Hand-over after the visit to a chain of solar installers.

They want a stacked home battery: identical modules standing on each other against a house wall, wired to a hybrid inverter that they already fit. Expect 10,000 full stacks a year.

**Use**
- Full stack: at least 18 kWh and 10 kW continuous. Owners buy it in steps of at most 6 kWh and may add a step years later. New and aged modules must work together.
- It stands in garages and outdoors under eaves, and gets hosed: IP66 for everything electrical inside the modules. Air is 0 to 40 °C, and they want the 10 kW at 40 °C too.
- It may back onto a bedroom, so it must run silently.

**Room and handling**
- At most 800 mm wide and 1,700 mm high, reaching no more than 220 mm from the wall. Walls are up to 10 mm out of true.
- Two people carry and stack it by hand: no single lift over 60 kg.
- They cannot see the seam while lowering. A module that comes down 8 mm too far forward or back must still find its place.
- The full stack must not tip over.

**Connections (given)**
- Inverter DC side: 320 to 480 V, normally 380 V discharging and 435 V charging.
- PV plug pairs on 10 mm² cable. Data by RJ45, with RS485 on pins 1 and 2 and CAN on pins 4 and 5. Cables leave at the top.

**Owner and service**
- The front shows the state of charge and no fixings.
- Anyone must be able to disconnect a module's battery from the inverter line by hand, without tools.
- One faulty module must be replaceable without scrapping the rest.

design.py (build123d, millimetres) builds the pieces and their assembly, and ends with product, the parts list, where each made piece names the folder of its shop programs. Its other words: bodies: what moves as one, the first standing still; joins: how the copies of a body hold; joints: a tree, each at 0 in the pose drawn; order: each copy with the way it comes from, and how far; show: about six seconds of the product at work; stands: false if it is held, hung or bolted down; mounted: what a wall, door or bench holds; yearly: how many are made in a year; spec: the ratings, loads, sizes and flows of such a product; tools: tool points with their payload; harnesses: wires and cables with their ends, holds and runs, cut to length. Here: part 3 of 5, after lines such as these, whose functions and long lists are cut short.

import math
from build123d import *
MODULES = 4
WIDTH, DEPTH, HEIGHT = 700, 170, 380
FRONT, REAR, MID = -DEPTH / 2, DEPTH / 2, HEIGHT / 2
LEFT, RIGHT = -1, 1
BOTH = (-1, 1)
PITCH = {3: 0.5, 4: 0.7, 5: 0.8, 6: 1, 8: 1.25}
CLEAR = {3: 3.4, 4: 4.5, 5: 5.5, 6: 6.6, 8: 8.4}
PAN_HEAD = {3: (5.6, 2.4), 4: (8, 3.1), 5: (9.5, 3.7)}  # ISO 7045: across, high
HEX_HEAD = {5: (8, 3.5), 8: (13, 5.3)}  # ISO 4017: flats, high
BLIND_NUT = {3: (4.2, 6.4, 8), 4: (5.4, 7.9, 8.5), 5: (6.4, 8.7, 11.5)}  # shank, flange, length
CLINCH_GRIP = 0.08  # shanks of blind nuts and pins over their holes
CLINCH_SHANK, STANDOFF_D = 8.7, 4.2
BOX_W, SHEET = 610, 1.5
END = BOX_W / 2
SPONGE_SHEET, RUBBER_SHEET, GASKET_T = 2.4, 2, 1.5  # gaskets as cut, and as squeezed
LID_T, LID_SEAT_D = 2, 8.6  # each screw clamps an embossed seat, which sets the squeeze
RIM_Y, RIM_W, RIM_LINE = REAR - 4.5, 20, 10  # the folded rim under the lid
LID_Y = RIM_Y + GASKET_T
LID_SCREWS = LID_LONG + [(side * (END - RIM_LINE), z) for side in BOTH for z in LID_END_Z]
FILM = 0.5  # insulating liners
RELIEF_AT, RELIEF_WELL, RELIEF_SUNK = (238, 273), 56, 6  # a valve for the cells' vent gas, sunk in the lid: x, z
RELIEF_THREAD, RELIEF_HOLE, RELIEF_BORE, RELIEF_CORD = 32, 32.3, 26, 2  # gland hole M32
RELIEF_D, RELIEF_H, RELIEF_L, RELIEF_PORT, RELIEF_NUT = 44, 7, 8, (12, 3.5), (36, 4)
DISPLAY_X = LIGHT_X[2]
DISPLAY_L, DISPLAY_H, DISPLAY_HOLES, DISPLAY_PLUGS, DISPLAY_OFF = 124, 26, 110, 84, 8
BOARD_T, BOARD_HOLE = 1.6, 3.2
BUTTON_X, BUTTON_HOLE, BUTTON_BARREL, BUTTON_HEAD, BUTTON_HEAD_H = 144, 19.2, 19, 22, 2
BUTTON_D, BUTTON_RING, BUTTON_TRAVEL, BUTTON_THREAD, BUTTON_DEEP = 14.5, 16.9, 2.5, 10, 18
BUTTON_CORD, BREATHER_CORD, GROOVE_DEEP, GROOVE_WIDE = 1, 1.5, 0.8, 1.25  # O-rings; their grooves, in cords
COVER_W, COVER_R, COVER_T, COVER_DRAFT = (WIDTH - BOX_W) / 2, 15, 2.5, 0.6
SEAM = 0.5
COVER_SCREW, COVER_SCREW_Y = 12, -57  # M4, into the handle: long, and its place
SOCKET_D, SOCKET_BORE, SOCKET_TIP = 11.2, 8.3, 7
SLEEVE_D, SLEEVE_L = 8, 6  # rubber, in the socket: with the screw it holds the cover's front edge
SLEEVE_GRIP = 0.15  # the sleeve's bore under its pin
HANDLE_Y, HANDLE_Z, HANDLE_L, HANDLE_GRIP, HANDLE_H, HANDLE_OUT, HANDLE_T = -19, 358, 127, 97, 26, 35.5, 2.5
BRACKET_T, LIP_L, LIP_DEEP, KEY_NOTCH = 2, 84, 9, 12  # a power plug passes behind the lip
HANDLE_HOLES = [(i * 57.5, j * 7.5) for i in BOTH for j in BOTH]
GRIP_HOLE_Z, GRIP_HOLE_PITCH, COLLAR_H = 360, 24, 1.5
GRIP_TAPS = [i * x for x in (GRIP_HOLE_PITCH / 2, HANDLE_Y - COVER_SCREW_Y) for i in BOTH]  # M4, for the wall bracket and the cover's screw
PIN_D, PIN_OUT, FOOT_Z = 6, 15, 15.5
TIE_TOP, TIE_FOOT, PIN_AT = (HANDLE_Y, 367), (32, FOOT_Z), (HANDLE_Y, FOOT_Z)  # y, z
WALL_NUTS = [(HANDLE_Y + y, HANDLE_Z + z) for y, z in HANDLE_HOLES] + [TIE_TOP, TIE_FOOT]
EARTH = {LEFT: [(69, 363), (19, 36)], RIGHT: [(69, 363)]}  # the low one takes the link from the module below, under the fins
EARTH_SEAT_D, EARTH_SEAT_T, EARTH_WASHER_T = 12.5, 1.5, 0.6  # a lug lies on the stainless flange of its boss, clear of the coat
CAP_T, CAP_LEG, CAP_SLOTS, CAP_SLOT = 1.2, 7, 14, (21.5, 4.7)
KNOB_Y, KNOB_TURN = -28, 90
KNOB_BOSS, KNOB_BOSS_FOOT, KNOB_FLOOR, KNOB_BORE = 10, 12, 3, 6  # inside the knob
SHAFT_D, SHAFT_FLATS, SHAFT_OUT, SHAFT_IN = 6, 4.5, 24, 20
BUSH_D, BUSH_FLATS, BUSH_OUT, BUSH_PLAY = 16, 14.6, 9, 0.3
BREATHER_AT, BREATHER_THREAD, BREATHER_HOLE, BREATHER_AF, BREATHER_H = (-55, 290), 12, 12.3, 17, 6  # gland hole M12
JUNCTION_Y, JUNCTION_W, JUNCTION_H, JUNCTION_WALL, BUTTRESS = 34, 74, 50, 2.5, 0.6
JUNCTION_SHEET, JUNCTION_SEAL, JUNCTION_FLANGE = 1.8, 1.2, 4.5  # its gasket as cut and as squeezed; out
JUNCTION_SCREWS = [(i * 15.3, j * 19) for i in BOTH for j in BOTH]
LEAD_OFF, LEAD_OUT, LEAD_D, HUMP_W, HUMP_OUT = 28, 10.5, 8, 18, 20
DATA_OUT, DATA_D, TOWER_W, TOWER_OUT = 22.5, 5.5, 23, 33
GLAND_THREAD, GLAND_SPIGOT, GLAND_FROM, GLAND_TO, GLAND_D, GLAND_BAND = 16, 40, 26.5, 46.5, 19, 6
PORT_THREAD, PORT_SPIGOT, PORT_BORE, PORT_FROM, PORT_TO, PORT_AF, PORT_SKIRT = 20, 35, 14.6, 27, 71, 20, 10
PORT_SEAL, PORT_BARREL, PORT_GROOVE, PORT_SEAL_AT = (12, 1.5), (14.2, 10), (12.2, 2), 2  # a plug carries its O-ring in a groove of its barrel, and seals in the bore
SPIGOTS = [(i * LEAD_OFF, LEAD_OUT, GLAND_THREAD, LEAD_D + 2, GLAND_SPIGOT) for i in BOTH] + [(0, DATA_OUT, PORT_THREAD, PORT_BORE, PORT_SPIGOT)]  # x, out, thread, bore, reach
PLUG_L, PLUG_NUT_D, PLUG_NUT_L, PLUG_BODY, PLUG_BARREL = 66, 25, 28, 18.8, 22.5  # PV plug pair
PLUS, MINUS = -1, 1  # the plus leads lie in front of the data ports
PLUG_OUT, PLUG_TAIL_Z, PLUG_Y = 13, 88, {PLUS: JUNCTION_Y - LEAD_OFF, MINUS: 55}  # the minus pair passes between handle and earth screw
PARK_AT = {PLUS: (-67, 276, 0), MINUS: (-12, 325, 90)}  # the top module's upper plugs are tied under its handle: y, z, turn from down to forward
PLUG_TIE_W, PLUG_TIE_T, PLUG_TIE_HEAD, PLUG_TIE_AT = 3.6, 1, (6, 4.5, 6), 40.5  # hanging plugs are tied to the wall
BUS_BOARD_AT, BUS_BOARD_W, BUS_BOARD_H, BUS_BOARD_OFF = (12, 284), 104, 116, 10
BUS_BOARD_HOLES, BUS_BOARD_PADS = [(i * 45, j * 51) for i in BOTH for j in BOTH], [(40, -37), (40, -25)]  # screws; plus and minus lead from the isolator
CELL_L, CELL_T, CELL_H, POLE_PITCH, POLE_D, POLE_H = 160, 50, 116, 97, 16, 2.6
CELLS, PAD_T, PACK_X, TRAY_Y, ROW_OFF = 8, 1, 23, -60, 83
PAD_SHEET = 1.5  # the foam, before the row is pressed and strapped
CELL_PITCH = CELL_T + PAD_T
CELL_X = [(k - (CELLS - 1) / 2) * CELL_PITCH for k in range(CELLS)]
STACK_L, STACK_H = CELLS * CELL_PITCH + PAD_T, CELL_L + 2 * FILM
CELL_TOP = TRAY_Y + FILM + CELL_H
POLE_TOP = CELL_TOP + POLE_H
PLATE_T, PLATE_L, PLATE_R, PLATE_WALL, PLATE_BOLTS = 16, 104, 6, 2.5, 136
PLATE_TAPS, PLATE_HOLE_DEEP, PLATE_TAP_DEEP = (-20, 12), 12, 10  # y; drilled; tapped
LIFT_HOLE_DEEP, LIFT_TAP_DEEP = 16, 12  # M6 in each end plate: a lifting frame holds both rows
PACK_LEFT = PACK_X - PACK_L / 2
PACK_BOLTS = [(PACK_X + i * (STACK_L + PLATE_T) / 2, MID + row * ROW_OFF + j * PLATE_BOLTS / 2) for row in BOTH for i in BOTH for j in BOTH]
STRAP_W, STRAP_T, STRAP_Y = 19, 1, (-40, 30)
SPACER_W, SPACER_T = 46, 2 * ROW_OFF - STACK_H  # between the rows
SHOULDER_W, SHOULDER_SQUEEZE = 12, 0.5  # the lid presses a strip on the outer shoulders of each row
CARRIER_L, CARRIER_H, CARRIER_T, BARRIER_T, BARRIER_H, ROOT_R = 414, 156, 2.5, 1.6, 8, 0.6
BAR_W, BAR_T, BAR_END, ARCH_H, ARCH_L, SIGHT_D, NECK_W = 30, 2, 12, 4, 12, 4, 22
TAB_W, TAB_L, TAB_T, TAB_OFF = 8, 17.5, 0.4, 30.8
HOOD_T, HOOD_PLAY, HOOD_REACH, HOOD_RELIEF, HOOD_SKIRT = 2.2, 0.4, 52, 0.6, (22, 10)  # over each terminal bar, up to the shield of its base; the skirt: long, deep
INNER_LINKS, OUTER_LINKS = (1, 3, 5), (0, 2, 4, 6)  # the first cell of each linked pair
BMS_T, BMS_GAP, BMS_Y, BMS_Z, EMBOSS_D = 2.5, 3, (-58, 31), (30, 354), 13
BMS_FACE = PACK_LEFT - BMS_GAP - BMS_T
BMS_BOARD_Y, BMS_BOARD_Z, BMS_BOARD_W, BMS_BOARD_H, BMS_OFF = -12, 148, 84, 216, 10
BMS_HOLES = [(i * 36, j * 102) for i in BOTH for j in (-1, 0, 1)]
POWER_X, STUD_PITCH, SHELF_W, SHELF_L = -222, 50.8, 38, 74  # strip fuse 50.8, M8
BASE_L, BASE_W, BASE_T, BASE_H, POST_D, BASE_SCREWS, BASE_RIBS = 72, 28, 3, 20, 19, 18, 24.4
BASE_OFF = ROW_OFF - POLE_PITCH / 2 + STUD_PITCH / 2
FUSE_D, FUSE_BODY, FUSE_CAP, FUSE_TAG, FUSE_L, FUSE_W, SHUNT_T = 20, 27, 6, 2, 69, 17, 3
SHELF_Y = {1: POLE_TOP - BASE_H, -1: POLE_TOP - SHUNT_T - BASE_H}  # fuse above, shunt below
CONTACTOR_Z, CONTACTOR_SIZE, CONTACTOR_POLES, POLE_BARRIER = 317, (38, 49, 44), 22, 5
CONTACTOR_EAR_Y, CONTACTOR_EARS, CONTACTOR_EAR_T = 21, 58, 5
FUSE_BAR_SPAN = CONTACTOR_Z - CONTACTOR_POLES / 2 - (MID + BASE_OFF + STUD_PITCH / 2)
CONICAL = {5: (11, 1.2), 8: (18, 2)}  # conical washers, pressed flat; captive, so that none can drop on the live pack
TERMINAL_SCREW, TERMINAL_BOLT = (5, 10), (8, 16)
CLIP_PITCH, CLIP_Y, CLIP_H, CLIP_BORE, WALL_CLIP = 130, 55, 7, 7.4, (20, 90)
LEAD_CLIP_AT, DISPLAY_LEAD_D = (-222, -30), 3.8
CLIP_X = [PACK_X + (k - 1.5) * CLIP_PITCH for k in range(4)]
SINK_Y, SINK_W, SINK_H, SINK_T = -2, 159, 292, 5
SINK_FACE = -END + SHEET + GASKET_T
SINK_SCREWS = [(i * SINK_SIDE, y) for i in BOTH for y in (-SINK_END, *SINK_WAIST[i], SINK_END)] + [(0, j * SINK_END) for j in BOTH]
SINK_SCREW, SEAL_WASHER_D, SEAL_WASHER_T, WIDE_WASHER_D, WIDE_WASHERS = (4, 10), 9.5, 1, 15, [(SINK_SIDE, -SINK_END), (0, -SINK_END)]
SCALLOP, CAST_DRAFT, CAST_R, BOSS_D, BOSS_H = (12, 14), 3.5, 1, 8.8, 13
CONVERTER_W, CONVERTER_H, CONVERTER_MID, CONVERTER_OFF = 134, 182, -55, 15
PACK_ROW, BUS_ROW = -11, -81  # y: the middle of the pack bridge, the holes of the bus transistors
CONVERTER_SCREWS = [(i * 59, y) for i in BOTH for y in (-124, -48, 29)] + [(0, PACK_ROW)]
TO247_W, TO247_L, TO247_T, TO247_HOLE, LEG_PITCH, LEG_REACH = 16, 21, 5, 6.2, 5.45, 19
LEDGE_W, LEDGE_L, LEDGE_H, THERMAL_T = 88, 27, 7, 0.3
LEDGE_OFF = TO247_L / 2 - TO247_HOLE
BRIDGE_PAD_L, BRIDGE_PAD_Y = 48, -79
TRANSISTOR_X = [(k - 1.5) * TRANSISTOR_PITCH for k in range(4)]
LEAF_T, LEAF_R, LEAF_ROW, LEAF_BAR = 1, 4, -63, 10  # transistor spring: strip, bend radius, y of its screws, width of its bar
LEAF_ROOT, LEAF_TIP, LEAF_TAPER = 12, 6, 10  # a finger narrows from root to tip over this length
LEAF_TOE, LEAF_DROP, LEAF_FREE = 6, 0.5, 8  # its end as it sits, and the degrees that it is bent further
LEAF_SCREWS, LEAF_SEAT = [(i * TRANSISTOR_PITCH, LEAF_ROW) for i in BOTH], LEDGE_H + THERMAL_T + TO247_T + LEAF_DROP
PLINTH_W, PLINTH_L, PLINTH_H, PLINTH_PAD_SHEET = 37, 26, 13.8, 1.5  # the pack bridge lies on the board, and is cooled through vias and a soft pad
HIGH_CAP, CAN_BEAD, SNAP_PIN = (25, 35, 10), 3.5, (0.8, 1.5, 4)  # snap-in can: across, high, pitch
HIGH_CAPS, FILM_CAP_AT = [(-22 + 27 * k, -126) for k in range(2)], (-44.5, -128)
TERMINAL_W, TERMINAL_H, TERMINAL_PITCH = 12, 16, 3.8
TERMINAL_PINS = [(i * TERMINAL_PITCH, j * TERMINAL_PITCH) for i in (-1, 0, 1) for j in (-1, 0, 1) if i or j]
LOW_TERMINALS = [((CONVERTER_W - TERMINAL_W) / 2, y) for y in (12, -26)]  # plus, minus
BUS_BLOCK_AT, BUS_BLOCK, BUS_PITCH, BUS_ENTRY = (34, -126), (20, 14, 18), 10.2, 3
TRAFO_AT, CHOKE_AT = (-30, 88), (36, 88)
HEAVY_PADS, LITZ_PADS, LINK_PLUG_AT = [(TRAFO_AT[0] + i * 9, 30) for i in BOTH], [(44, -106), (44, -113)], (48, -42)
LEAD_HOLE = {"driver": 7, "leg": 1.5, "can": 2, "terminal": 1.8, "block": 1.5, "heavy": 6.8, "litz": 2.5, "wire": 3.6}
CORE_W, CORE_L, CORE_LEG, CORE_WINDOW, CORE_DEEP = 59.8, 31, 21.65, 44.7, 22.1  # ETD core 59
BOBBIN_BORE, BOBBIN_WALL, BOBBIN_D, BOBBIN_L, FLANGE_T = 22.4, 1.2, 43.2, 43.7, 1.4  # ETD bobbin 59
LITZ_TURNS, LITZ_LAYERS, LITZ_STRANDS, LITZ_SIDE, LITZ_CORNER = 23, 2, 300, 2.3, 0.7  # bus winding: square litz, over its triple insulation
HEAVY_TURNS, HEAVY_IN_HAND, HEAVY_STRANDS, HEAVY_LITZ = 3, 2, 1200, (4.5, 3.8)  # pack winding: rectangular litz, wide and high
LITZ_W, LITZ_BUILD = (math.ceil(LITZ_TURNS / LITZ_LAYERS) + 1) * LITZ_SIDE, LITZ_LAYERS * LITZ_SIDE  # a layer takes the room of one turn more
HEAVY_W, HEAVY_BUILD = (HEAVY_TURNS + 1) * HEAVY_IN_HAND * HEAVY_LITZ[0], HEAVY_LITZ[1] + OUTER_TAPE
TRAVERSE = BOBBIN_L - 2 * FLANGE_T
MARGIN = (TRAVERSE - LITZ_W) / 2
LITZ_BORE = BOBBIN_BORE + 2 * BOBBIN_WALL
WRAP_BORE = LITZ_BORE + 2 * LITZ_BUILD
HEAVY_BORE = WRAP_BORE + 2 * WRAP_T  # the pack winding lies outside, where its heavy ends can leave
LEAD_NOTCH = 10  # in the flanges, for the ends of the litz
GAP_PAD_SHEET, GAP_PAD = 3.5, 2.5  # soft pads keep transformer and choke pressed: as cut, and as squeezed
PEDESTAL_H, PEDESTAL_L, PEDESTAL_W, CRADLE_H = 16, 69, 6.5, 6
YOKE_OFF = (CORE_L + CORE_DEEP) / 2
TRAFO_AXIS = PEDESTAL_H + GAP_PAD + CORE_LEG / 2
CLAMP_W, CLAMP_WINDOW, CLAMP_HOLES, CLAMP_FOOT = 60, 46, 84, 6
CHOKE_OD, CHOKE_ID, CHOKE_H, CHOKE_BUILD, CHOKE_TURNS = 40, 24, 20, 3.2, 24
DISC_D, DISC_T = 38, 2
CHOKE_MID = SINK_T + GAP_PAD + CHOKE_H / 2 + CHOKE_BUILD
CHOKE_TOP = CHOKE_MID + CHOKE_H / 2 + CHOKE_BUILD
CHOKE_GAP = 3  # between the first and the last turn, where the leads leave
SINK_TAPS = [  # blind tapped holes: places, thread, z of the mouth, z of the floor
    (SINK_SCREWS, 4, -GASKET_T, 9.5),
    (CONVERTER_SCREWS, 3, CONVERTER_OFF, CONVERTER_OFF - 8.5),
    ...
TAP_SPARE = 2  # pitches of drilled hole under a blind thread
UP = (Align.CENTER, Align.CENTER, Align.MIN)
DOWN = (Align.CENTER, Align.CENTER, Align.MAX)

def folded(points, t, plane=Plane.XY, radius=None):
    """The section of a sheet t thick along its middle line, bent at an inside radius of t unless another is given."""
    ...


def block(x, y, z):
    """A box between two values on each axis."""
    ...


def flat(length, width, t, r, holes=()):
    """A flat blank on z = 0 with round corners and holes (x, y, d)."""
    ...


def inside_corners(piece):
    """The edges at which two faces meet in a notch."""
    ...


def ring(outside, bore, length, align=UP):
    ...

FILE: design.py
def make_converter_board():
    """Bare, with holes for its screws, for the driver over each screw of the transistor spring, and for the leads of the large parts."""
    holes = [(x, y, BOARD_HOLE) for x, y in CONVERTER_SCREWS] + [(x, y, LEAD_HOLE["driver"]) for x, y in LEAF_SCREWS]
    holes += [(x + k * LEG_PITCH, BUS_ROW - LEG_REACH, LEAD_HOLE["leg"]) for x in TRANSISTOR_X for k in (-1, 0, 1)]
    holes += [(x + i * HIGH_CAP[2] / 2, y, LEAD_HOLE["can"]) for x, y in HIGH_CAPS for i in BOTH]
    holes += [(x + u, y + v, LEAD_HOLE["terminal"]) for x, y in LOW_TERMINALS for u, v in TERMINAL_PINS]
    holes += [(BUS_BLOCK_AT[0] + i * BUS_PITCH / 2, BUS_BLOCK_AT[1], LEAD_HOLE["block"]) for i in BOTH]
    holes += [(x, y, LEAD_HOLE[kind]) for kind, pads in (("heavy", HEAVY_PADS), ("litz", LITZ_PADS)) for x, y in pads]
    return flat(CONVERTER_W, CONVERTER_H, BOARD_T, 3, [(x, y - CONVERTER_MID, d) for x, y, d in holes])


def make_transistor():
    """TO-247, lying on its back about its screw hole, legs bent up into the board."""
    top = CONVERTER_OFF + BOARD_T + 1 - LEDGE_H - THERMAL_T
    with BuildPart() as body:
        add(block((-TO247_W / 2, TO247_W / 2), (-TO247_HOLE, TO247_L - TO247_HOLE), (0, TO247_T)))
        Hole(1.8)
        with Locations(*[(k * LEG_PITCH, LEG_REACH, 2.2) for k in (-1, 0, 1)]):
            Box(1.2, 0.6, top - 2.2, align=UP)
            Box(1.2, 6, 0.6, align=(Align.CENTER, Align.MAX, Align.MIN))
    return body.part


def make_transistor_spring():
    """A comb with a finger on the middle of each bus transistor, so that no earthed screw passes through a live tab."""
    h, root, tip = LEAF_T / 2, -LEAF_BAR / 2, BUS_ROW - LEDGE_OFF - LEAF_ROW
    long = 2 * TRANSISTOR_X[-1] + LEAF_ROOT
    section = folded([(tip, h - LEAF_DROP), (tip + LEAF_TOE, h), (-root, h)], LEAF_T, Plane.YZ, LEAF_R)
    flank = [(LEAF_TIP / 2, tip - LEAF_TOE), (LEAF_TIP / 2, root - LEAF_TAPER), (LEAF_ROOT / 2, root)]
    with BuildPart() as spring:
        extrude(section, amount=long, both=True)
        with BuildSketch() as outline:
            Rectangle(long, LEAF_BAR)
            with Locations(*[(x, 0) for x in TRANSISTOR_X]):
                Polygon(*flank, *[(-x, y) for x, y in reversed(flank)], align=None)
            fillet(outline.vertices(), 2)
        extrude(amount=2 * LEAF_T, both=True, mode=Mode.INTERSECT)
        fillet([e for e in spring.edges() if e.center().Y < tip + h and e.length < 2 * LEAF_T], 2)
        with Locations(*[(x, 0) for x, _ in LEAF_SCREWS]):
            Hole(CLEAR[3] / 2)
    return spring.part


def make_bridge_pad():
    """It overhangs the ledge all round; the bosses of the transistor spring locate it."""
    return flat(LEDGE_W + 4, BRIDGE_PAD_L, THERMAL_T, 2, [(x, y - BRIDGE_PAD_Y, BOSS_D) for x, y in LEAF_SCREWS])


def make_plinth_pad():
    return flat(LEDGE_W - 4, PLINTH_L - 2, PLINTH_PAD_SHEET, 2, [(0, 0, BOSS_D)])


def make_bus_capacitor():
    d, high, pitch = HIGH_CAP
    with BuildPart() as can:
        Cylinder(d / 2, high, align=UP)
        fillet(can.edges().sort_by(Axis.Z)[-1], 0.8)
        with Locations((0, 0, CAN_BEAD)):  # rolled in over the bung
            Torus(d / 2 + 0.6, 1.2, mode=Mode.SUBTRACT)
        with BuildSketch(Plane.XY.offset(high)):  # scored vent
            for turn in (0, 90):
                Rectangle(0.6 * d, 0.5, rotation=turn)
        extrude(amount=-0.3, mode=Mode.SUBTRACT)
        with GridLocations(pitch, 0, 2, 1):
            Box(*SNAP_PIN, align=DOWN)
    return can.part


def make_pack_terminal():
    """A solder block with an M5 thread along x."""
    with BuildPart() as terminal:
        Box(TERMINAL_W, TERMINAL_W, TERMINAL_H, align=UP)
        with Locations((0, 0, TERMINAL_H - TERMINAL_W / 2)):
            Cylinder(5 / 2, TERMINAL_W, rotation=(0, 90, 0), mode=Mode.SUBTRACT)
        with Locations(*TERMINAL_PINS):
            Cylinder(0.8, BOARD_T + 1, align=DOWN)
    return terminal.part


def make_bus_terminal():
    with BuildPart() as terminal:
        Box(*BUS_BLOCK, align=UP)
        chamfer(terminal.edges().filter_by(Axis.X).group_by(Axis.Z)[-1], 2)
        with GridLocations(BUS_PITCH, 0, 2, 1):
            Cylinder(0.65, BOARD_T + 1, align=DOWN)
        with BuildSketch(Plane.XY.offset(BUS_BLOCK[2])):  # wire entries, each with its release slot
            with GridLocations(BUS_PITCH, 0, 2, 1):
                Circle(BUS_ENTRY / 2)
                with Locations((0, BUS_ENTRY + 0.5)):
                    Rectangle(BUS_ENTRY, 1.5)
        extrude(amount=-BUS_BLOCK[2] / 2, mode=Mode.SUBTRACT)
    return terminal.part


def make_core_half(stock=0):
    """ETD core 59: the ground mating face on z = 0, the yoke above."""
    with BuildPart() as core:
        with Locations((0, 0, -stock)):
            Box(CORE_W, CORE_LEG, CORE_L + stock, align=UP)
            Cylinder(CORE_WINDOW / 2, CORE_DEEP + stock, align=UP, mode=Mode.SUBTRACT)
            Cylinder(CORE_LEG / 2 - 0.05, CORE_DEEP + stock, align=UP)
    return core.part


def make_bobbin():
    """Parted on y = 0: flanges and ribs are drafted from there, the bore from its middle. Two ribs in each margin keep the bus winding off the flange, and carry the barrier."""
    rim, half = BOBBIN_D / 2 + 1, FLANGE_T / 2
    tip = half - rim * math.tan(math.radians(COVER_DRAFT))
    ribs = [(LITZ_W + FLANGE_T + k * MARGIN) / 2 for k in range(2)]
    with BuildPart() as bobbin:
        for across, heights in ((WRAP_BORE, ribs), (BOBBIN_D, [(BOBBIN_L - FLANGE_T) / 2])):
            with BuildSketch(Plane.YZ):
                with Locations(*[(0, j * z) for z in heights for j in BOTH]):
                    Polygon((-rim, -tip), (0, -half), (rim, -tip), (rim, tip), (0, half), (-rim, tip))
            extrude(amount=rim, both=True)
            Cylinder(across / 2, 2 * BOBBIN_L, mode=Mode.INTERSECT)
        Cylinder(LITZ_BORE / 2, BOBBIN_L - FLANGE_T, rotation=(0, 0, 90))
        fillet(inside_corners(bobbin.part), ROOT_R)
        with BuildSketch():
            with Locations((0, -LITZ_BORE / 2 - ROOT_R - 0.1)):
                Trapezoid(LEAD_NOTCH + 2, LEAD_NOTCH, 85, align=(Align.CENTER, Align.MAX))
        extrude(amount=BOBBIN_L, both=True, mode=Mode.SUBTRACT)
        with Locations(Rot(0, 0, 0), Rot(180, 0, 0)):
            Cone(BOBBIN_BORE / 2, BOBBIN_BORE / 2 + 0.2, BOBBIN_L / 2, align=UP, mode=Mode.SUBTRACT)
    return bobbin.part


def make_pack_winding():
    """One layer of 19 mm2 litz under a tape: 0.12 T at 51.2 V and 100 kHz."""
    return ring(HEAVY_BORE + 2 * HEAVY_BUILD, HEAVY_BORE, HEAVY_W, Align.CENTER)


def make_winding_barrier():
    """Film from flange to flange, built up at both edges beside the pack winding. The way round it, from winding to winding, is over 8 long."""
    room = make_pack_winding()
    with BuildPart() as barrier:
        add(ring(HEAVY_BORE + 2 * HEAVY_LITZ[1], WRAP_BORE, TRAVERSE, Align.CENTER))
        add(room, mode=Mode.SUBTRACT)
    return barrier.part


def make_litz_winding():
    """Two layers of 2.4 mm2 litz: 380 V matches a discharging pack at 49.6 V, and 435 V a charging one at 56.7 V."""
    with BuildPart() as winding:
        add(ring(WRAP_BORE, LITZ_BORE, LITZ_W, Align.CENTER))
        fillet(winding.edges().filter_by(GeomType.CIRCLE), LITZ_CORNER)
    return winding.part


def make_yoke_pad():
    return flat(CORE_W, CORE_L - CORE_DEEP - 1, GAP_PAD_SHEET, 1)


def make_transformer_clamp():
    """A hat that presses both yokes onto their pedestals; the coil stands through its window."""
    h = SHEET / 2
    top, leg, reach = TRAFO_AXIS + CORE_LEG / 2 - CONVERTER_OFF + h, CORE_L + SHEET + h, CLAMP_HOLES / 2 + CLAMP_FOOT
    section = folded([(-reach, h), (-leg, h), (-leg, top), (leg, top), (leg, h), (reach, h)], SHEET, Plane.YZ)
    with BuildPart() as clamp:
        extrude(section, amount=CLAMP_W / 2, both=True)
        fillet([e for e in clamp.edges().filter_by(Axis.Z) if abs(e.center().Y) > CLAMP_HOLES / 2], 3)
        with BuildSketch():
            RectangleRounded(CLAMP_WINDOW, CLAMP_WINDOW, 2)
            with GridLocations(0, CLAMP_HOLES, 1, 2):
                Circle(CLEAR[4] / 2)
        extrude(amount=top + h, mode=Mode.SUBTRACT)
    return clamp.part


def toroid(build):
    with BuildPart() as body:
        with BuildSketch(Plane.XZ):
            with Locations(((CHOKE_OD + CHOKE_ID) / 4, 0)):
                RectangleRounded((CHOKE_OD - CHOKE_ID) / 2 + 2 * build, CHOKE_H + 2 * build, 1 + build)
        revolve(axis=Axis.Z)
    return body.part


def make_choke_core():
    return toroid(0)


def make_choke_winding():
    """One layer of 2.4 mm2 litz on carbonyl iron: 12 uH. With 6 uH of leakage, the bridges pass 3 kW at a shift of 14 degrees."""
    with BuildPart() as winding:
        add(toroid(CHOKE_BUILD))
        with Locations((0, -CHOKE_OD / 2)):
            Box(CHOKE_GAP, 3 * CHOKE_BUILD, CHOKE_H / 2, mode=Mode.SUBTRACT)
        add(toroid(0), mode=Mode.SUBTRACT)
    return winding.part


def make_choke_pad():
    return ring(CHOKE_OD + 4 * CHOKE_BUILD, BOSS_D + 2 * CAST_R, GAP_PAD_SHEET)


def make_choke_disc():
    return ring(DISC_D, CLEAR[4], DISC_T)


# ---------------------------------------------------------------- standard parts
def pan_screw(d, length):
    across, high = PAN_HEAD[d]
    with BuildPart() as screw:
        Cylinder(across / 2, high, align=UP)
        chamfer(screw.edges().sort_by(Axis.Z)[-1], high / 2)
        Cylinder(d / 2, length, align=DOWN)
        with Locations(Pos(0, 0, high), Location((0, 0, high), 90)):
            Box(0.9 * d, d / 5, high / 2, align=DOWN, mode=Mode.SUBTRACT)
    return screw.part


def button_screw(length):
    """M4, for a 2.5 key."""
    with BuildPart() as screw:
        Cylinder(7.6 / 2, 2.2, align=UP)
        fillet(screw.edges().sort_by(Axis.Z)[-1], 1.8)
        Cylinder(4 / 2, length, align=DOWN)
        with BuildSketch(Plane.XY.offset(2.2)):
            RegularPolygon(2.5 / 2, 6, major_radius=False)
        extrude(amount=-1.5, mode=Mode.SUBTRACT)
    return screw.part


def make_lid_screw():
    return button_screw(8)


def make_cover_screw():
    return button_screw(COVER_SCREW)


def make_pack_bolt():
    with BuildPart() as bolt:
        Cylinder(10 / 2, 6, align=UP)
        Cylinder(6 / 2, 110, align=DOWN)
        with BuildSketch(Plane.XY.offset(6)):
            RegularPolygon(5 / 2, 6, major_radius=False)
        extrude(amount=-3.3, mode=Mode.SUBTRACT)
    return bolt.part


def hex_screw(d, length):
    flats, high = HEX_HEAD[d]
    with BuildPart() as screw:
        with BuildSketch():
            RegularPolygon(flats / 2, 6, major_radius=False)
        extrude(amount=high)
        Cylinder(d / 2, length, align=DOWN)
    return screw.part


def with_washer(plain, across, t):
    """A screw with a captive washer, which lies on z = 0."""
    with BuildPart() as screw:
        Cylinder(across / 2, t, align=UP)
        with Locations((0, 0, t)):
            add(plain)
    return screw.part


def make_terminal_bolt():
    return with_washer(hex_screw(*TERMINAL_BOLT), *CONICAL[8])


def make_terminal_screw():
    return with_washer(pan_screw(*TERMINAL_SCREW), *CONICAL[5])


def make_sink_screw():
    return with_washer(pan_screw(*SINK_SCREW), SEAL_WASHER_D, SEAL_WASHER_T)


def make_wide_sink_screw():
    return with_washer(pan_screw(*SINK_SCREW), WIDE_WASHER_D, SEAL_WASHER_T)


def blind_nut(d):
    """A self-clinching nut with a closed end; z = 0 is the sheet's outer face."""
    shank, flange, length = BLIND_NUT[d]
    with BuildPart() as nut:
        Cylinder((shank + CLINCH_GRIP) / 2, length, align=DOWN)
        with Locations((0, 0, -SHEET)):
            Cylinder(flange / 2, 2, align=DOWN)
        Cylinder(d / 2, length - 1, align=DOWN, mode=Mode.SUBTRACT)
    return nut.part


def make_earth_boss():
    """A blind nut that is clinched in from outside; z = 0 is the sheet's outer face."""
    shank, _, length = BLIND_NUT[5]
    with BuildPart() as boss:
        with Locations((0, 0, EARTH_SEAT_T)):
            Cylinder(EARTH_SEAT_D / 2, EARTH_SEAT_T, align=DOWN)
            Cylinder((shank + CLINCH_GRIP) / 2, length, align=DOWN)
            Cylinder(5 / 2, length - 1, align=DOWN, mode=Mode.SUBTRACT)
    return boss.part


def make_tray_nut():
    with BuildPart() as nut:
        Cylinder(11 / 2, 4, align=UP)
        Cylinder(CLINCH_SHANK / 2, 0.9, align=DOWN)
        Hole(6 / 2)
    return nut.part


def make_locating_pin():
    with BuildPart() as pin:
        with Locations((0, 0, -SHEET)):
            Cylinder(PIN_D / 2, PIN_OUT + SHEET, align=UP)
            Cylinder((PIN_D + CLINCH_GRIP) / 2, SHEET, align=UP)
            Cylinder(PIN_D / 2 + SHEET, 1, align=DOWN)
        chamfer(pin.edges().sort_by(Axis.Z)[-1], 1)
    return pin.part


def make_wire_clip(bore=CLIP_BORE):
    """A self-adhesive saddle; the wires run along x."""
    with BuildPart() as clip:
        Box(16, 16, 1.5, align=UP)
        Box(6, 6, CLIP_H, align=UP)
        with Locations((0, 0, CLIP_H)):
            Cylinder(bore / 2 + 1.2, 6, rotation=(0, 90, 0))
            Cylinder(bore / 2, 6, rotation=(0, 90, 0), mode=Mode.SUBTRACT)
    return clip.part


def make_lead_clip():
    return make_wire_clip(DISPLAY_LEAD_D)


def make_nut_m3():
    return blind_nut(3)


def make_nut_m4():
    return blind_nut(4)


def make_nut_m5():
    return blind_nut(5)


def make_display_standoff():
    return ring(STANDOFF_D, 3, DISPLAY_OFF)


def make_board_standoff():
    return ring(STANDOFF_D, 3, BMS_OFF)


def make_bus_standoff():
    """Self-clinching, with a closed end on z = 0."""
    with BuildPart() as standoff:
        Cylinder((STANDOFF_D + CLINCH_GRIP) / 2, BUS_BOARD_OFF, align=UP)
        with Locations((0, 0, SHEET)):
            Cylinder(3 / 2, BUS_BOARD_OFF, align=UP, mode=Mode.SUBTRACT)
    return standoff.part


def make_earth_washer():
    return ring(10, 5.3, EARTH_WASHER_T)


# ---------------------------------------------------------------- places in a module
def on_end(side, y, z, out=0, x=None):
    """On an end wall (or a plane parallel to it at x): z outward, y up."""
    return Plane((side * (END + out) if x is None else x, y, z), x_dir=(0, side, 0), z_dir=(side, 0, 0)).location


def forward(x, y, z):
    return Plane((x, y, z), x_dir=(1, 0, 0), z_dir=(0, -1, 0)).location


def rearward(x, y, z):
    return Plane((x, y, z), x_dir=(1, 0, 0), z_dir=(0, 1, 0)).location


def on_sink(x, y, z):
    return on_end(RIGHT, SINK_Y + x, MID + y, x=SINK_FACE + z)


def upright(out, y, z, way):
    """Beside the right wall, pointing up (1) or down (-1)."""
    return Plane((END + out, y, z), x_dir=(0, 1, 0), z_dir=(0, 0, way)).location


def squeezed(free, fitted):
    """A soft sheet is drawn at its free thickness, evenly into the two faces that squeeze it."""
    return Pos(0, 0, (fitted - free) / 2)


def pole_z(row, side):
    """Height of a row's inner (-1) or outer (1) line of poles."""
    return MID + row * (ROW_OFF + side * POLE_PITCH / 2)


TOP = MODULES - 1
ROWS = [MID + row * ROW_OFF for row in BOTH]
LINKS = [(row, side, k) for row in BOTH for side, firsts in ((-1, INNER_LINKS), (1, OUTER_LINKS)) for k in firsts]
TAPS = LINKS + [(row, -1, k) for row in BOTH for k in (0, CELLS - 1)]
BAR_TOP = POLE_TOP + BAR_T
FUSE_Z = [MID + BASE_OFF + j * STUD_PITCH / 2 for j in BOTH]
SHUNT_Z = [MID - BASE_OFF + j * STUD_PITCH / 2 for j in BOTH]
CONTACT_Z = [CONTACTOR_Z + j * CONTACTOR_POLES / 2 for j in BOTH]
CONVERTER_TOP = CONVERTER_OFF + BOARD_T
TRAFO = on_sink(*TRAFO_AT, TRAFO_AXIS) * Rot(-90, 0, 0)
COIL = TRAFO * Pos(0, 0, BOBBIN_L / 2 - CORE_DEEP)
SWITCH, JUNCTION, BUTTON = on_end(RIGHT, KNOB_Y, MID), on_end(RIGHT, JUNCTION_Y, MID), forward(BUTTON_X, FRONT, MID)
M8_JOINTS = [rearward(POWER_X, y, z) for y, z in ((POLE_TOP, SHUNT_Z[0]), (BAR_TOP, SHUNT_Z[1]), *((BAR_TOP + FUSE_TAG, z) for z in FUSE_Z))]
M5_JOINTS = [rearward(POWER_X, BAR_TOP, CONTACT_Z[0]), rearward(POWER_X, POLE_TOP, CONTACT_Z[1])]
M5_JOINTS += [on_sink(x + TERMINAL_W / 2, y, CONVERTER_TOP + TERMINAL_H - TERMINAL_W / 2) * Rot(0, 90, 0) for x, y in LOW_TERMINALS]
EARTH_POINTS = [on_end(side, y, z, EARTH_SEAT_T) for side in BOTH for y, z in EARTH[side]]


def lead_plug(m, pole, way):
    """A module's lower plugs hang down; its upper ones sit in those of the module above, or are parked."""
    if way < 0:
        return upright(PLUG_OUT, PLUG_Y[pole], PLUG_TAIL_Z, way)
    if m == TOP:
        y, z, turn = PARK_AT[pole]
        return upright(PLUG_OUT, y, z, -1) * Rot(0, -turn, 0)
    return upright(PLUG_OUT, PLUG_Y[pole], HEIGHT + PLUG_TAIL_Z - 2 * PLUG_L + PLUG_BARREL, way)

def places(m):
    """Each piece's copies in module m, counted from the floor."""
    unused = lambda down, up: [lead_plug(m, pole, way) * Pos(0, 0, PLUG_L) for pole, way, end in ((down, -1, 0), (up, 1, TOP)) if m == end]
    port = lambda way: upright(DATA_OUT, JUNCTION_Y, MID + way * PORT_FROM, way)
    ties = [lead_plug(TOP, pole, way) * Pos(0, 0, PLUG_TIE_AT) * Rot(0, 0, 180) for way in BOTH for pole in (PLUS, MINUS)]
    display = [forward(DISPLAY_X + i * DISPLAY_HOLES / 2, FRONT + DISPLAY_OFF, MID) for i in BOTH]
    management = [on_end(LEFT, BMS_BOARD_Y + y, BMS_BOARD_Z + z, x=BMS_FACE + BMS_T) for y, z in BMS_HOLES]
    bus = [on_end(LEFT, *BUS_BOARD_AT, x=END) * Pos(x, y) for x, y in BUS_BOARD_HOLES]
    relief = rearward(RELIEF_AT[0], LID_Y + LID_T - RELIEF_SUNK, RELIEF_AT[1])
    bases = [rearward(POWER_X, SHELF_Y[row], MID + row * BASE_OFF) * Rot(0, 0, 90 - 90 * row) for row in BOTH]
    cells = [rearward(PACK_X + x, TRAY_Y + FILM, z) * Rot(0, 0, 180 * k) for z in ROWS for k, x in enumerate(CELL_X)]
    transistors = [on_sink(x, BUS_ROW, LEDGE_H + THERMAL_T) * Rot(0, 0, 180) for x in TRANSISTOR_X]
    return {
        "Wrapper": [Location()],
        "Left wall": [Pos(-END, 0, 0)],
        "Right wall": [Pos(END, 0, 0)],
        "Pack tray": [Pos(PACK_X, TRAY_Y, 0)],
        "Cover catch": [Pos(side * END, RIM_Y, MID) * Rot(0, 90 - 90 * side, 0) for side in BOTH],
        "Nut M3": [JUNCTION * Pos(x, y) for x, y in JUNCTION_SCREWS],
        "Nut M4": [rearward(x, RIM_Y, z) for x, z in LID_SCREWS],
        "Nut M5": [on_end(side, y, z) for side in BOTH for y, z in WALL_NUTS],
        "Earth boss": [at * Pos(0, 0, -EARTH_SEAT_T) for at in EARTH_POINTS],
        "Tray nut": [forward(x, TRAY_Y - SHEET, z) for x, z in PACK_BOLTS],
        "Locating pin": [on_end(side, *PIN_AT) for side in BOTH],
        "Lid": [rearward(0, LID_Y, MID)],
        "Lid gasket": [rearward(0, RIM_Y, MID) * squeezed(SPONGE_SHEET, GASKET_T)],
        "Lid liner": [rearward(0, LID_Y - FILM, MID)],
        "Lid screw": [rearward(x, RIM_Y + LID_T, z) for x, z in LID_SCREWS],
        "Relief valve": [relief],
        "Relief seal": [relief * Pos(0, 0, GROOVE_DEEP * RELIEF_CORD / 2)],
        "Relief nut": [relief * Pos(0, 0, -LID_T) * Rot(180, 0, 0)],
        "Shoulder strip": [Pos(PACK_X, (CELL_TOP + CARRIER_T + LID_Y - FILM - SHOULDER_SQUEEZE) / 2, MID + row * (ROW_OFF + CELL_L / 2)) * Rot(0, 90 + 90 * row, 0) for row in BOTH],
        "Left cover": [Pos(-END, 0, 0)],
        "Right cover": [Pos(END, 0, 0)],
        "Cover screw": [on_end(side, COVER_SCREW_Y, GRIP_HOLE_Z, COVER_W - COVER_T) for side in BOTH],
        "Pin sleeve": [on_end(side, *PIN_AT, SOCKET_TIP) for side in BOTH],
        "Left top cap": [Pos(-END, 0, 0)] * (m == TOP),
        "Right top cap": [Pos(END, 0, 0)] * (m == TOP),
        "Cable comb": [Pos(END, 0, HEIGHT - SEAM - CAP_T - RUBBER_SHEET)] * (m == TOP),
        "Cap screw": [on_end(side, *TIE_TOP, CAP_T) for side in BOTH if m == TOP],
        "Handle": [on_end(side, HANDLE_Y, HANDLE_Z) for side in BOTH],
        "Handle screw": [on_end(side, HANDLE_Y + y, HANDLE_Z + z, HANDLE_T) for side in BOTH for y, z in HANDLE_HOLES],
        "Left wall bracket": [Pos(-END, 0, 0)],
        "Right wall bracket": [Pos(END, 0, 0)],
        "Bracket screw": [on_end(side, HANDLE_Y + i * GRIP_HOLE_PITCH / 2, GRIP_HOLE_Z, HANDLE_OUT + BRACKET_T) for side in BOTH for i in BOTH],
        "Left tie plate": [Pos(-END, 0, 0)] * (m > 0),
        "Tie plate": [Pos(END, 0, 0)] * (m > 0),
        "Tie screw": [on_end(side, y, z, BRACKET_T) for y, z in ((TIE_TOP[0], TIE_TOP[1] - HEIGHT), TIE_FOOT) for side in BOTH if m > 0],
        "Earth washer": EARTH_POINTS,
        "Earth screw": [at * Pos(0, 0, EARTH_WASHER_T) for at in EARTH_POINTS],
        "Display lens": [forward(0, FRONT, MID)],
        "Light guide": [forward(DISPLAY_X, FRONT + SHEET, MID)],
        "Display standoff": display,
        "Display board": [forward(DISPLAY_X, FRONT + DISPLAY_OFF + BOARD_T, MID)],
        "Display screw": [at * Pos(0, 0, -BOARD_T) * Rot(180, 0, 0) for at in display],
        "Button body": [BUTTON],
        "Button cap": [BUTTON],
        "Button seal": [BUTTON * Pos(0, 0, GROOVE_DEEP * BUTTON_CORD / 2)],
        "Button nut": [rearward(BUTTON_X, FRONT + SHEET, MID)],
        "Isolator body": [SWITCH],
        "Isolator shaft": [SWITCH],
        "Isolator gasket": [SWITCH * Pos(0, 0, -SHEET - GASKET_T) * squeezed(RUBBER_SHEET, GASKET_T)],
        "Isolator nut": [SWITCH],
        "Knob": [SWITCH],
        "Knob screw": [SWITCH * Pos(0, 0, SHAFT_OUT + KNOB_FLOOR)],
        "Breather": [on_end(RIGHT, *BREATHER_AT)],
        "Breather seal": [on_end(RIGHT, *BREATHER_AT, GROOVE_DEEP * BREATHER_CORD / 2)],
        "Breather nut": [on_end(RIGHT, *BREATHER_AT, -SHEET) * Rot(180, 0, 0)],
        "Junction body": [JUNCTION],
        "Junction gasket": [JUNCTION * squeezed(JUNCTION_SHEET, JUNCTION_SEAL)],
        "Junction screw": [JUNCTION * Pos(x, y, JUNCTION_FLANGE) for x, y in JUNCTION_SCREWS],
        "Through link": [Plane((END + LEAD_OUT, JUNCTION_Y + pole * LEAD_OFF, MID), x_dir=(0, 0, 1), z_dir=(0, 1, 0)).location for pole in (PLUS, MINUS)],
        "Link potting": [JUNCTION * Pos(pole * LEAD_OFF, 0) for pole in (PLUS, MINUS)],
        "Socket potting": [JUNCTION],
        "Bus standoff": bus,
        "Bus board": [on_end(LEFT, *BUS_BOARD_AT, x=END - BUS_BOARD_OFF)],
        "Bus screw": [at * Pos(0, 0, BUS_BOARD_OFF + BOARD_T) for at in bus],
        "Gland cap": [upright(LEAD_OUT, JUNCTION_Y + pole * LEAD_OFF, MID + way * GLAND_FROM, way) for way in BOTH for pole in (PLUS, MINUS)],
        "Gland seal": [upright(LEAD_OUT, JUNCTION_Y + pole * LEAD_OFF, MID + way * GLAND_SPIGOT, way) for way in BOTH for pole in (PLUS, MINUS)],
        "Port seal": [port(way) * Pos(0, 0, PORT_SEAL_AT) for way in BOTH],
        "Male plug": [lead_plug(m, PLUS, -1), lead_plug(m, MINUS, 1)],
        "Female plug": [lead_plug(m, MINUS, -1), lead_plug(m, PLUS, 1)],
        "Tie bridge": [at * Plane((0, PLUG_OUT, 0), x_dir=(0, 0, 1), z_dir=(0, -1, 0)).location for at in ties],
        "Plug tie": ties if m == TOP else ties[:2],
        "Male seal cap": unused(PLUS, MINUS),
        "Female seal cap": unused(MINUS, PLUS),
        "Data socket": [JUNCTION * Pos(0, 0, DATA_OUT)],
        "Data plug": [port(way) for way, end in ((-1, 0), (1, TOP)) if m != end],
        "Terminator": [port(-1)] * (m == 0),
        "Blanking plug": [port(1)] * (m == TOP),
        "Cell": cells,
        "Cell pad": [on_end(RIGHT, TRAY_Y + FILM + CELL_H / 2, z, x=PACK_X - STACK_L / 2 + k * CELL_PITCH) * squeezed(PAD_SHEET, PAD_T) for z in ROWS for k in range(CELLS + 1)],
        "Row liner": [Pos(PACK_X, TRAY_Y + FILM + CELL_H / 2, z + j * CELL_L / 2) * Rot(90 - 90 * j, 0, 0) for z in ROWS for j in BOTH],
        "Tray liner": [rearward(PACK_X, TRAY_Y, MID)],
        "End plate": [rearward(PACK_X + i * STACK_L / 2, TRAY_Y, z) * Rot(0, 0, 90 - 90 * i) for z in ROWS for i in BOTH],
        "Strap": [rearward(PACK_X, y, z) for z in ROWS for y in STRAP_Y],
        "Row packer": [Pos(PACK_X, 0, MID + row * (MID - SHEET)) * Rot(0, 90 + 90 * row, 0) for row in BOTH],
        "Row spacer": [Pos(PACK_X, sum(STRAP_Y) / 2, MID - SPACER_T / 2)],
        "Pack bolt": [rearward(x, TRAY_Y + PLATE_L, z) for x, z in PACK_BOLTS],
        "Link carrier": [rearward(PACK_X, CELL_TOP, MID + row * ROW_OFF) * Rot(0, 0, 90 + 90 * row) for row in BOTH],
        "Cell link": [rearward(PACK_X + CELL_X[k] + CELL_PITCH / 2, POLE_TOP, pole_z(row, side)) for row, side, k in LINKS],
        "Row bridge": [rearward(PACK_X + CELL_X[-1], POLE_TOP, MID) * Rot(0, 0, 90)],
        "Terminal bar": [rearward(PACK_X + CELL_X[0], POLE_TOP, pole_z(row, -1)) for row in BOTH],
        "Pole cover": [forward(PACK_X + CELL_X[0], BAR_TOP + HOOD_T, MID)],
        "Sense board": [rearward(PACK_X, BAR_TOP - BOARD_T, z) for z in ROWS],
        "Sense tab": [rearward(PACK_X + CELL_X[k], BAR_TOP, MID + row * (ROW_OFF + side * TAB_OFF)) for row, side, k in TAPS],
        "Management plate": [Pos(PACK_LEFT, 0, 0)],
        "Plate screw": [on_end(LEFT, y, z, x=PACK_LEFT - BMS_T) for z in ROWS for y in PLATE_TAPS],
        "Board standoff": management,
        "Management board": [on_end(LEFT, BMS_BOARD_Y, BMS_BOARD_Z, x=BMS_FACE + BMS_T - BMS_OFF)],
        "Board screw": [at * Pos(0, 0, BMS_OFF + BOARD_T) for at in management],
        "Terminal base": bases,
        "Base insert": [at * Pos(0, -j * STUD_PITCH / 2, BASE_H) for at in bases for j in BOTH],
        "Base screw": [at * Pos(0, j * BASE_SCREWS / 2, BASE_T) for at in bases for j in BOTH],
        "Fuse": [rearward(POWER_X, BAR_TOP, MID + BASE_OFF)],
        "Shunt": [rearward(POWER_X, POLE_TOP - SHUNT_T, MID - BASE_OFF)],
        "Fuse bar": [rearward(POWER_X, POLE_TOP, FUSE_Z[1] + FUSE_BAR_SPAN / 2)],
        "Contactor": [Pos(BMS_FACE, POLE_TOP, CONTACTOR_Z)],
        "Contactor screw": [on_end(LEFT, CONTACTOR_EAR_Y, CONTACTOR_Z + j * CONTACTOR_EARS / 2, x=BMS_FACE - CONTACTOR_EAR_T) for j in BOTH],
        "Terminal bolt": M8_JOINTS,
        "Terminal screw": M5_JOINTS,
        "Heat sink": [on_sink(0, 0, 0)],
        "Sink gasket": [on_sink(0, 0, -GASKET_T) * squeezed(SPONGE_SHEET, GASKET_T)],
        "Sink screw": [on_end(LEFT, SINK_Y + x, MID + y) for x, y in SINK_SCREWS if (x, y) not in WIDE_WASHERS],
        "Wide sink screw": [on_end(LEFT, SINK_Y + x, MID + y) for x, y in WIDE_WASHERS],
        "Bridge pad": [on_sink(0, BRIDGE_PAD_Y, LEDGE_H)],
        "Plinth pad": [on_sink(0, PACK_ROW, PLINTH_H) * squeezed(PLINTH_PAD_SHEET, CONVERTER_OFF - PLINTH_H)],
        "Bus transistor": transistors,
        "Transistor spring": [on_sink(0, LEAF_ROW, LEAF_SEAT)],
        "Transistor screw": [on_sink(x, y, LEAF_SEAT + LEAF_T) for x, y in LEAF_SCREWS],
        "Converter board": [on_sink(0, CONVERTER_MID, CONVERTER_OFF)],
        "Converter screw": [on_sink(x, y, CONVERTER_TOP) for x, y in CONVERTER_SCREWS],
        "Bus capacitor": [on_sink(x, y, CONVERTER_TOP) for x, y in HIGH_CAPS],
        "Pack terminal": [on_sink(x, y, CONVERTER_TOP) for x, y in LOW_TERMINALS],
        "Bus terminal": [on_sink(*BUS_BLOCK_AT, CONVERTER_TOP)],
        "Core half": [TRAFO * Rot(180, 0, 0), TRAFO],
        "Bobbin": [COIL],
        "Pack winding": [COIL],
        "Winding barrier": [COIL],
        "Litz winding": [COIL],
        "Yoke pad": [on_sink(TRAFO_AT[0], TRAFO_AT[1] + j * YOKE_OFF, PEDESTAL_H) * squeezed(GAP_PAD_SHEET, GAP_PAD) for j in BOTH],
        "Transformer clamp": [on_sink(*TRAFO_AT, CONVERTER_OFF)],
        "Clamp screw": [on_sink(TRAFO_AT[0], TRAFO_AT[1] + j * CLAMP_HOLES / 2, CONVERTER_OFF + SHEET) for j in BOTH],
        "Choke core": [on_sink(*CHOKE_AT, CHOKE_MID)],
        "Choke winding": [on_sink(*CHOKE_AT, CHOKE_MID)],
        "Choke pad": [on_sink(*CHOKE_AT, SINK_T) * squeezed(GAP_PAD_SHEET, GAP_PAD)],
        "Choke disc": [on_sink(*CHOKE_AT, CHOKE_TOP)],
        "Choke screw": [on_sink(*CHOKE_AT, CHOKE_TOP + DISC_T)],
        "Wire clip": [Pos(x, CLIP_Y, SHEET) for x in CLIP_X] + [Pos(END - SHEET, *WALL_CLIP) * Rot(0, -90, 0)],
        "Lead clip": [Pos(*LEAD_CLIP_AT, SHEET) * Rot(0, 0, 90)],
    }


PLACES = [places(m) for m in range(MODULES)]


def stacked(name, piece):
    """All copies of a piece in the tower."""
    return [Pos(0, 0, m * HEIGHT) * at * piece for m in range(MODULES) for at in PLACES[m][name]]


def copies(m):
    """The names of each piece's copies in module m."""
    return {name: [f"{name}-{sum(len(p[name]) for p in PLACES[:m]) + k + 1}" for k in range(len(own))] for name, own in PLACES[m].items()}


COPIES = [copies(m) for m in range(MODULES)]


# ---------------------------------------------------------------- pieces and their materials
def made(name, material, finish, **more):
    return name, {"folder": name.lower().replace(" ", "_"), "material": material, "finish": finish, **more}


def bought(name, sold_as, material, finish, grams, **more):
    return name, {"bought": sold_as, "material": material, "finish": finish, "grams": grams, **more}


def thread(male, d, start, end, pitch=None):
    return {"male": male, "d": d, "pitch": pitch or PITCH[d], "from": list(start), "to": list(end)}


def axial(male, d, z0, z1, pitch=None):
    return [thread(male, d, (0, 0, z0), (0, 0, z1), pitch)]


WHITE_PAINT, WHITE_PLASTIC, BLACK = "#f5f5f3 paint", "#f5f5f3 plastic", "black plastic"
STEEL, GALVANISED, BUSBAR = "steel DC01", "galvanised steel DX51D", "aluminium 1350"
BUTTON_UNIT = "panel push button 19 mm, short body, momentary, flush, 2 A, lit green 12 V, IP67, with leads"
ISOLATOR_UNIT = "rotary DC isolator switch 2-pole 600 V 32 A, 90 degrees, snap action with detent, M16 bush, IP66"
BREATHER_UNIT = "membrane breather vent M12 x 1.5, IP68, with lock nut"
RELIEF_UNIT = "battery pressure relief valve M32 x 1.5, sprung poppet, opens at 4 kPa, IP68, with lock nut"
STAINLESS = {"material": "stainless steel 304", "finish": "stainless steel"}
HEX_SCREWS = {"Cap screw": (5, 10), "Handle screw": (5, 10), "Tie screw": (5, 10)}  # a spanner reaches them behind handle and wall bracket
OUTER_SCREWS = {"Bracket screw": (4, 6), "Earth screw": (5, 10), "Knob screw": (3, 10), "Junction screw": (3, 10)}  # in the weather, so stainless
PAN_SCREWS = {
    **OUTER_SCREWS, "Display screw": (3, 8), "Plate screw": (5, 10), "Board screw": (3, 8), "Bus screw": (3, 8),
    "Base screw": (4, 8), "Contactor screw": (4, 8),
    "Transistor screw": (3, 8), "Converter screw": (3, 8), "Clamp screw": (4, 8), "Choke screw": (4, 10),
}
PORT_NUT = axial(False, PORT_THREAD, 0, PORT_SPIGOT - PORT_FROM, 1.5)
PLATE_THREADS = [thread(False, 4, (-BMS_GAP - BMS_T, CONTACTOR_EAR_Y, z), (COLLAR_H - BMS_GAP, CONTACTOR_EAR_Y, z)) for z in (CONTACTOR_Z + j * CONTACTOR_EARS / 2 for j in BOTH)]
PLATE_THREADS += [thread(False, 4, (POWER_X - PACK_LEFT, y, z), (POWER_X - PACK_LEFT, y - BMS_T - COLLAR_H, z)) for row, y in SHELF_Y.items() for z in (MID + row * BASE_OFF + j * BASE_SCREWS / 2 for j in BOTH)]

PIECES = dict([
    *[made(name, GALVANISED, WHITE_PAINT) for name in ("Wrapper", "Left wall", "Right wall", "Pack tray", "Cover catch", "Tie bridge", "Left top cap", "Right top cap", "Lid")],
    *[made(name, "foam", "black rubber") for name in ("Lid gasket", "Sink gasket", "Junction gasket")],  # closed-cell EPDM sponge
    *[made(name, "rubber EPDM", "black rubber") for name in ("Isolator gasket", "Cable comb")],
    *[made(name, "PC V0", BLACK) for name in ("Lid liner", "Row liner", "Tray liner", "Choke disc")],
    *[made(name, "PC-ABS V0", WHITE_PLASTIC) for name in ("Left cover", "Right cover")],
    made("Handle", STEEL, "zinc steel", threads=[thread(False, 4, (x, GRIP_HOLE_Z - HANDLE_Z, HANDLE_OUT), (x, GRIP_HOLE_Z - HANDLE_Z, HANDLE_OUT - HANDLE_T - COLLAR_H)) for x in GRIP_TAPS]),
    *[made(name, GALVANISED, "zinc steel") for name in ("Left wall bracket", "Right wall bracket", "Left tie plate", "Tie plate")],
    made("Display lens", "PC", BLACK),
    made("Light guide", "PC", "clear"),
    *[made(name, "FR4", "green plastic") for name in ("Display board", "Sense board", "Management board", "Converter board", "Bus board")],
    made("Knob", "PA6-GF30 V0", "#262828 plastic"),
    made("Junction body", "PBT-GF30 V0", BLACK, threads=[thread(True, d, (x, j * (JUNCTION_H / 2 + 1), out), (x, j * reach, out), 1.5) for x, out, d, _, reach in SPIGOTS for j in BOTH]),
    *[made(name, "copper ETP", "tin") for name in ("Through link", "Fuse bar")],
    *[made(name, "cast polyurethane", BLACK) for name in ("Link potting", "Socket potting")],
    made("Cell pad", "foam", "dark grey foam"),
    *[made(name, "foam", "dark grey foam") for name in ("Row packer", "Row spacer", "Shoulder strip")],  # hard, flame-retardant EVA
    made("End plate", "aluminium 6063-T6", "aluminium", threads=[thread(False, 5, (PLATE_T, 0, y - TRAY_Y), (PLATE_T - PLATE_TAP_DEEP, 0, y - TRAY_Y)) for y in PLATE_TAPS]
         + [thread(False, 6, (PLATE_T / 2, 0, PLATE_L), (PLATE_T / 2, 0, PLATE_L - LIFT_TAP_DEEP))]),
    *[made(name, "PC-ABS V0", BLACK) for name in ("Link carrier", "Pole cover")],
    *[made(name, BUSBAR, "aluminium") for name in ("Cell link", "Row bridge")],
    *[made(name, BUSBAR, "nickel") for name in ("Terminal bar", "Sense tab")],
    made("Management plate", GALVANISED, "zinc steel", threads=PLATE_THREADS),
    *[made(name, "PBT-GF30 V0", BLACK) for name in ("Terminal base", "Bobbin")],
    made("Heat sink", "aluminium A380", "grey paint", threads=[thread(False, d, (x, y, mouth), (x, y, floor + math.copysign(TAP_SPARE * PITCH[d], mouth - floor))) for spots, d, mouth, floor in SINK_TAPS for x, y in spots]),
    *[made(name, "silicone", "grey rubber") for name in ("Bridge pad", "Plinth pad", "Yoke pad", "Choke pad")],  # a ceramic-filled thermal grade
    made("Core half", "ceramic ferrite MnZn", "dark grey ceramic"),
    made("Choke core", "powder core iron", "dark grey ceramic"),
    *[made(name, "copper winding", "copper") for name in ("Pack winding", "Litz winding", "Choke winding")],
    made("Winding barrier", "insulation winding", "yellow plastic"),
    made("Transformer clamp", "aluminium 5052-H32", "aluminium"),
    made("Transistor spring", "stainless spring steel 301", "stainless steel"),
    bought("Cell", "lithium iron phosphate prismatic cell 3.2 V 100 Ah with weld poles, film wrapped, 160 x 50 x 116", "aluminium", "blue plastic", 1980),
    bought("Strap", "polyester strapping 19 x 1, tensioned and friction welded", "PET", "green plastic", 31, flexible=True),
    bought("Button body", BUTTON_UNIT, "stainless steel 304", "stainless steel", 15, threads=axial(True, BUTTON_BARREL, 0, -BUTTON_THREAD, 1)),
    bought("Button cap", BUTTON_UNIT, "stainless steel 304", "stainless steel", 3.6),
    bought("Button nut", BUTTON_UNIT, "nickel brass", "nickel", 3.5, threads=axial(False, BUTTON_BARREL, 0, 3, 1)),
    bought("Isolator body", ISOLATOR_UNIT, "PA6-GF30 V0", "dark grey plastic", 140, threads=axial(True, BUSH_D, -SHEET, BUSH_OUT, 1.5)),
    bought("Isolator shaft", ISOLATOR_UNIT, "stainless steel 304", "stainless steel", 9, threads=axial(False, 3, SHAFT_OUT, SHAFT_OUT - 9)),
    bought("Isolator nut", ISOLATOR_UNIT, "PA6-GF30", BLACK, 1, threads=axial(False, BUSH_D, 0, 4, 1.5)),
    bought("Breather", BREATHER_UNIT, "PA6", "light grey plastic", 2.5, threads=axial(True, BREATHER_THREAD, 0, -10, 1.5)),
    bought("Breather nut", BREATHER_UNIT, "PA6", "light grey plastic", 0.8, threads=axial(False, BREATHER_THREAD, 0, 5, 1.5)),
    bought("Relief valve", RELIEF_UNIT, "aluminium", "aluminium", 28, threads=axial(True, RELIEF_THREAD, 0, -RELIEF_L, 1.5)),
    bought("Relief nut", RELIEF_UNIT, "aluminium", "aluminium", 3.5, threads=axial(False, RELIEF_THREAD, 0, RELIEF_NUT[1], 1.5)),
    bought("Gland cap", "cable gland cap M16 x 1.5, cable 8 mm, IP68", "PA6", BLACK, 2.5, threads=axial(False, GLAND_THREAD, 0, GLAND_SPIGOT - GLAND_FROM, 1.5)),
    bought("Gland seal", "sealing insert for cable gland M16, cable 8 mm", "rubber EPDM", "black rubber", 0.4),
    bought("Pin sleeve", f"rubber bush {PIN_D - SLEEVE_GRIP} x {SLEEVE_D} x {SLEEVE_L}", "rubber EPDM", "black rubber", 0.2),
    bought("Male plug", "PV plug male 1000 V 70 A for 10 mm2, IP68", "PA6", BLACK, 22),
    bought("Female plug", "PV plug female 1000 V 70 A for 10 mm2, IP68", "PA6", BLACK, 22),
    bought("Plug tie", "cable tie 3.6 x 140, weather-resistant nylon", "PA6", BLACK, 0.5, flexible=True),
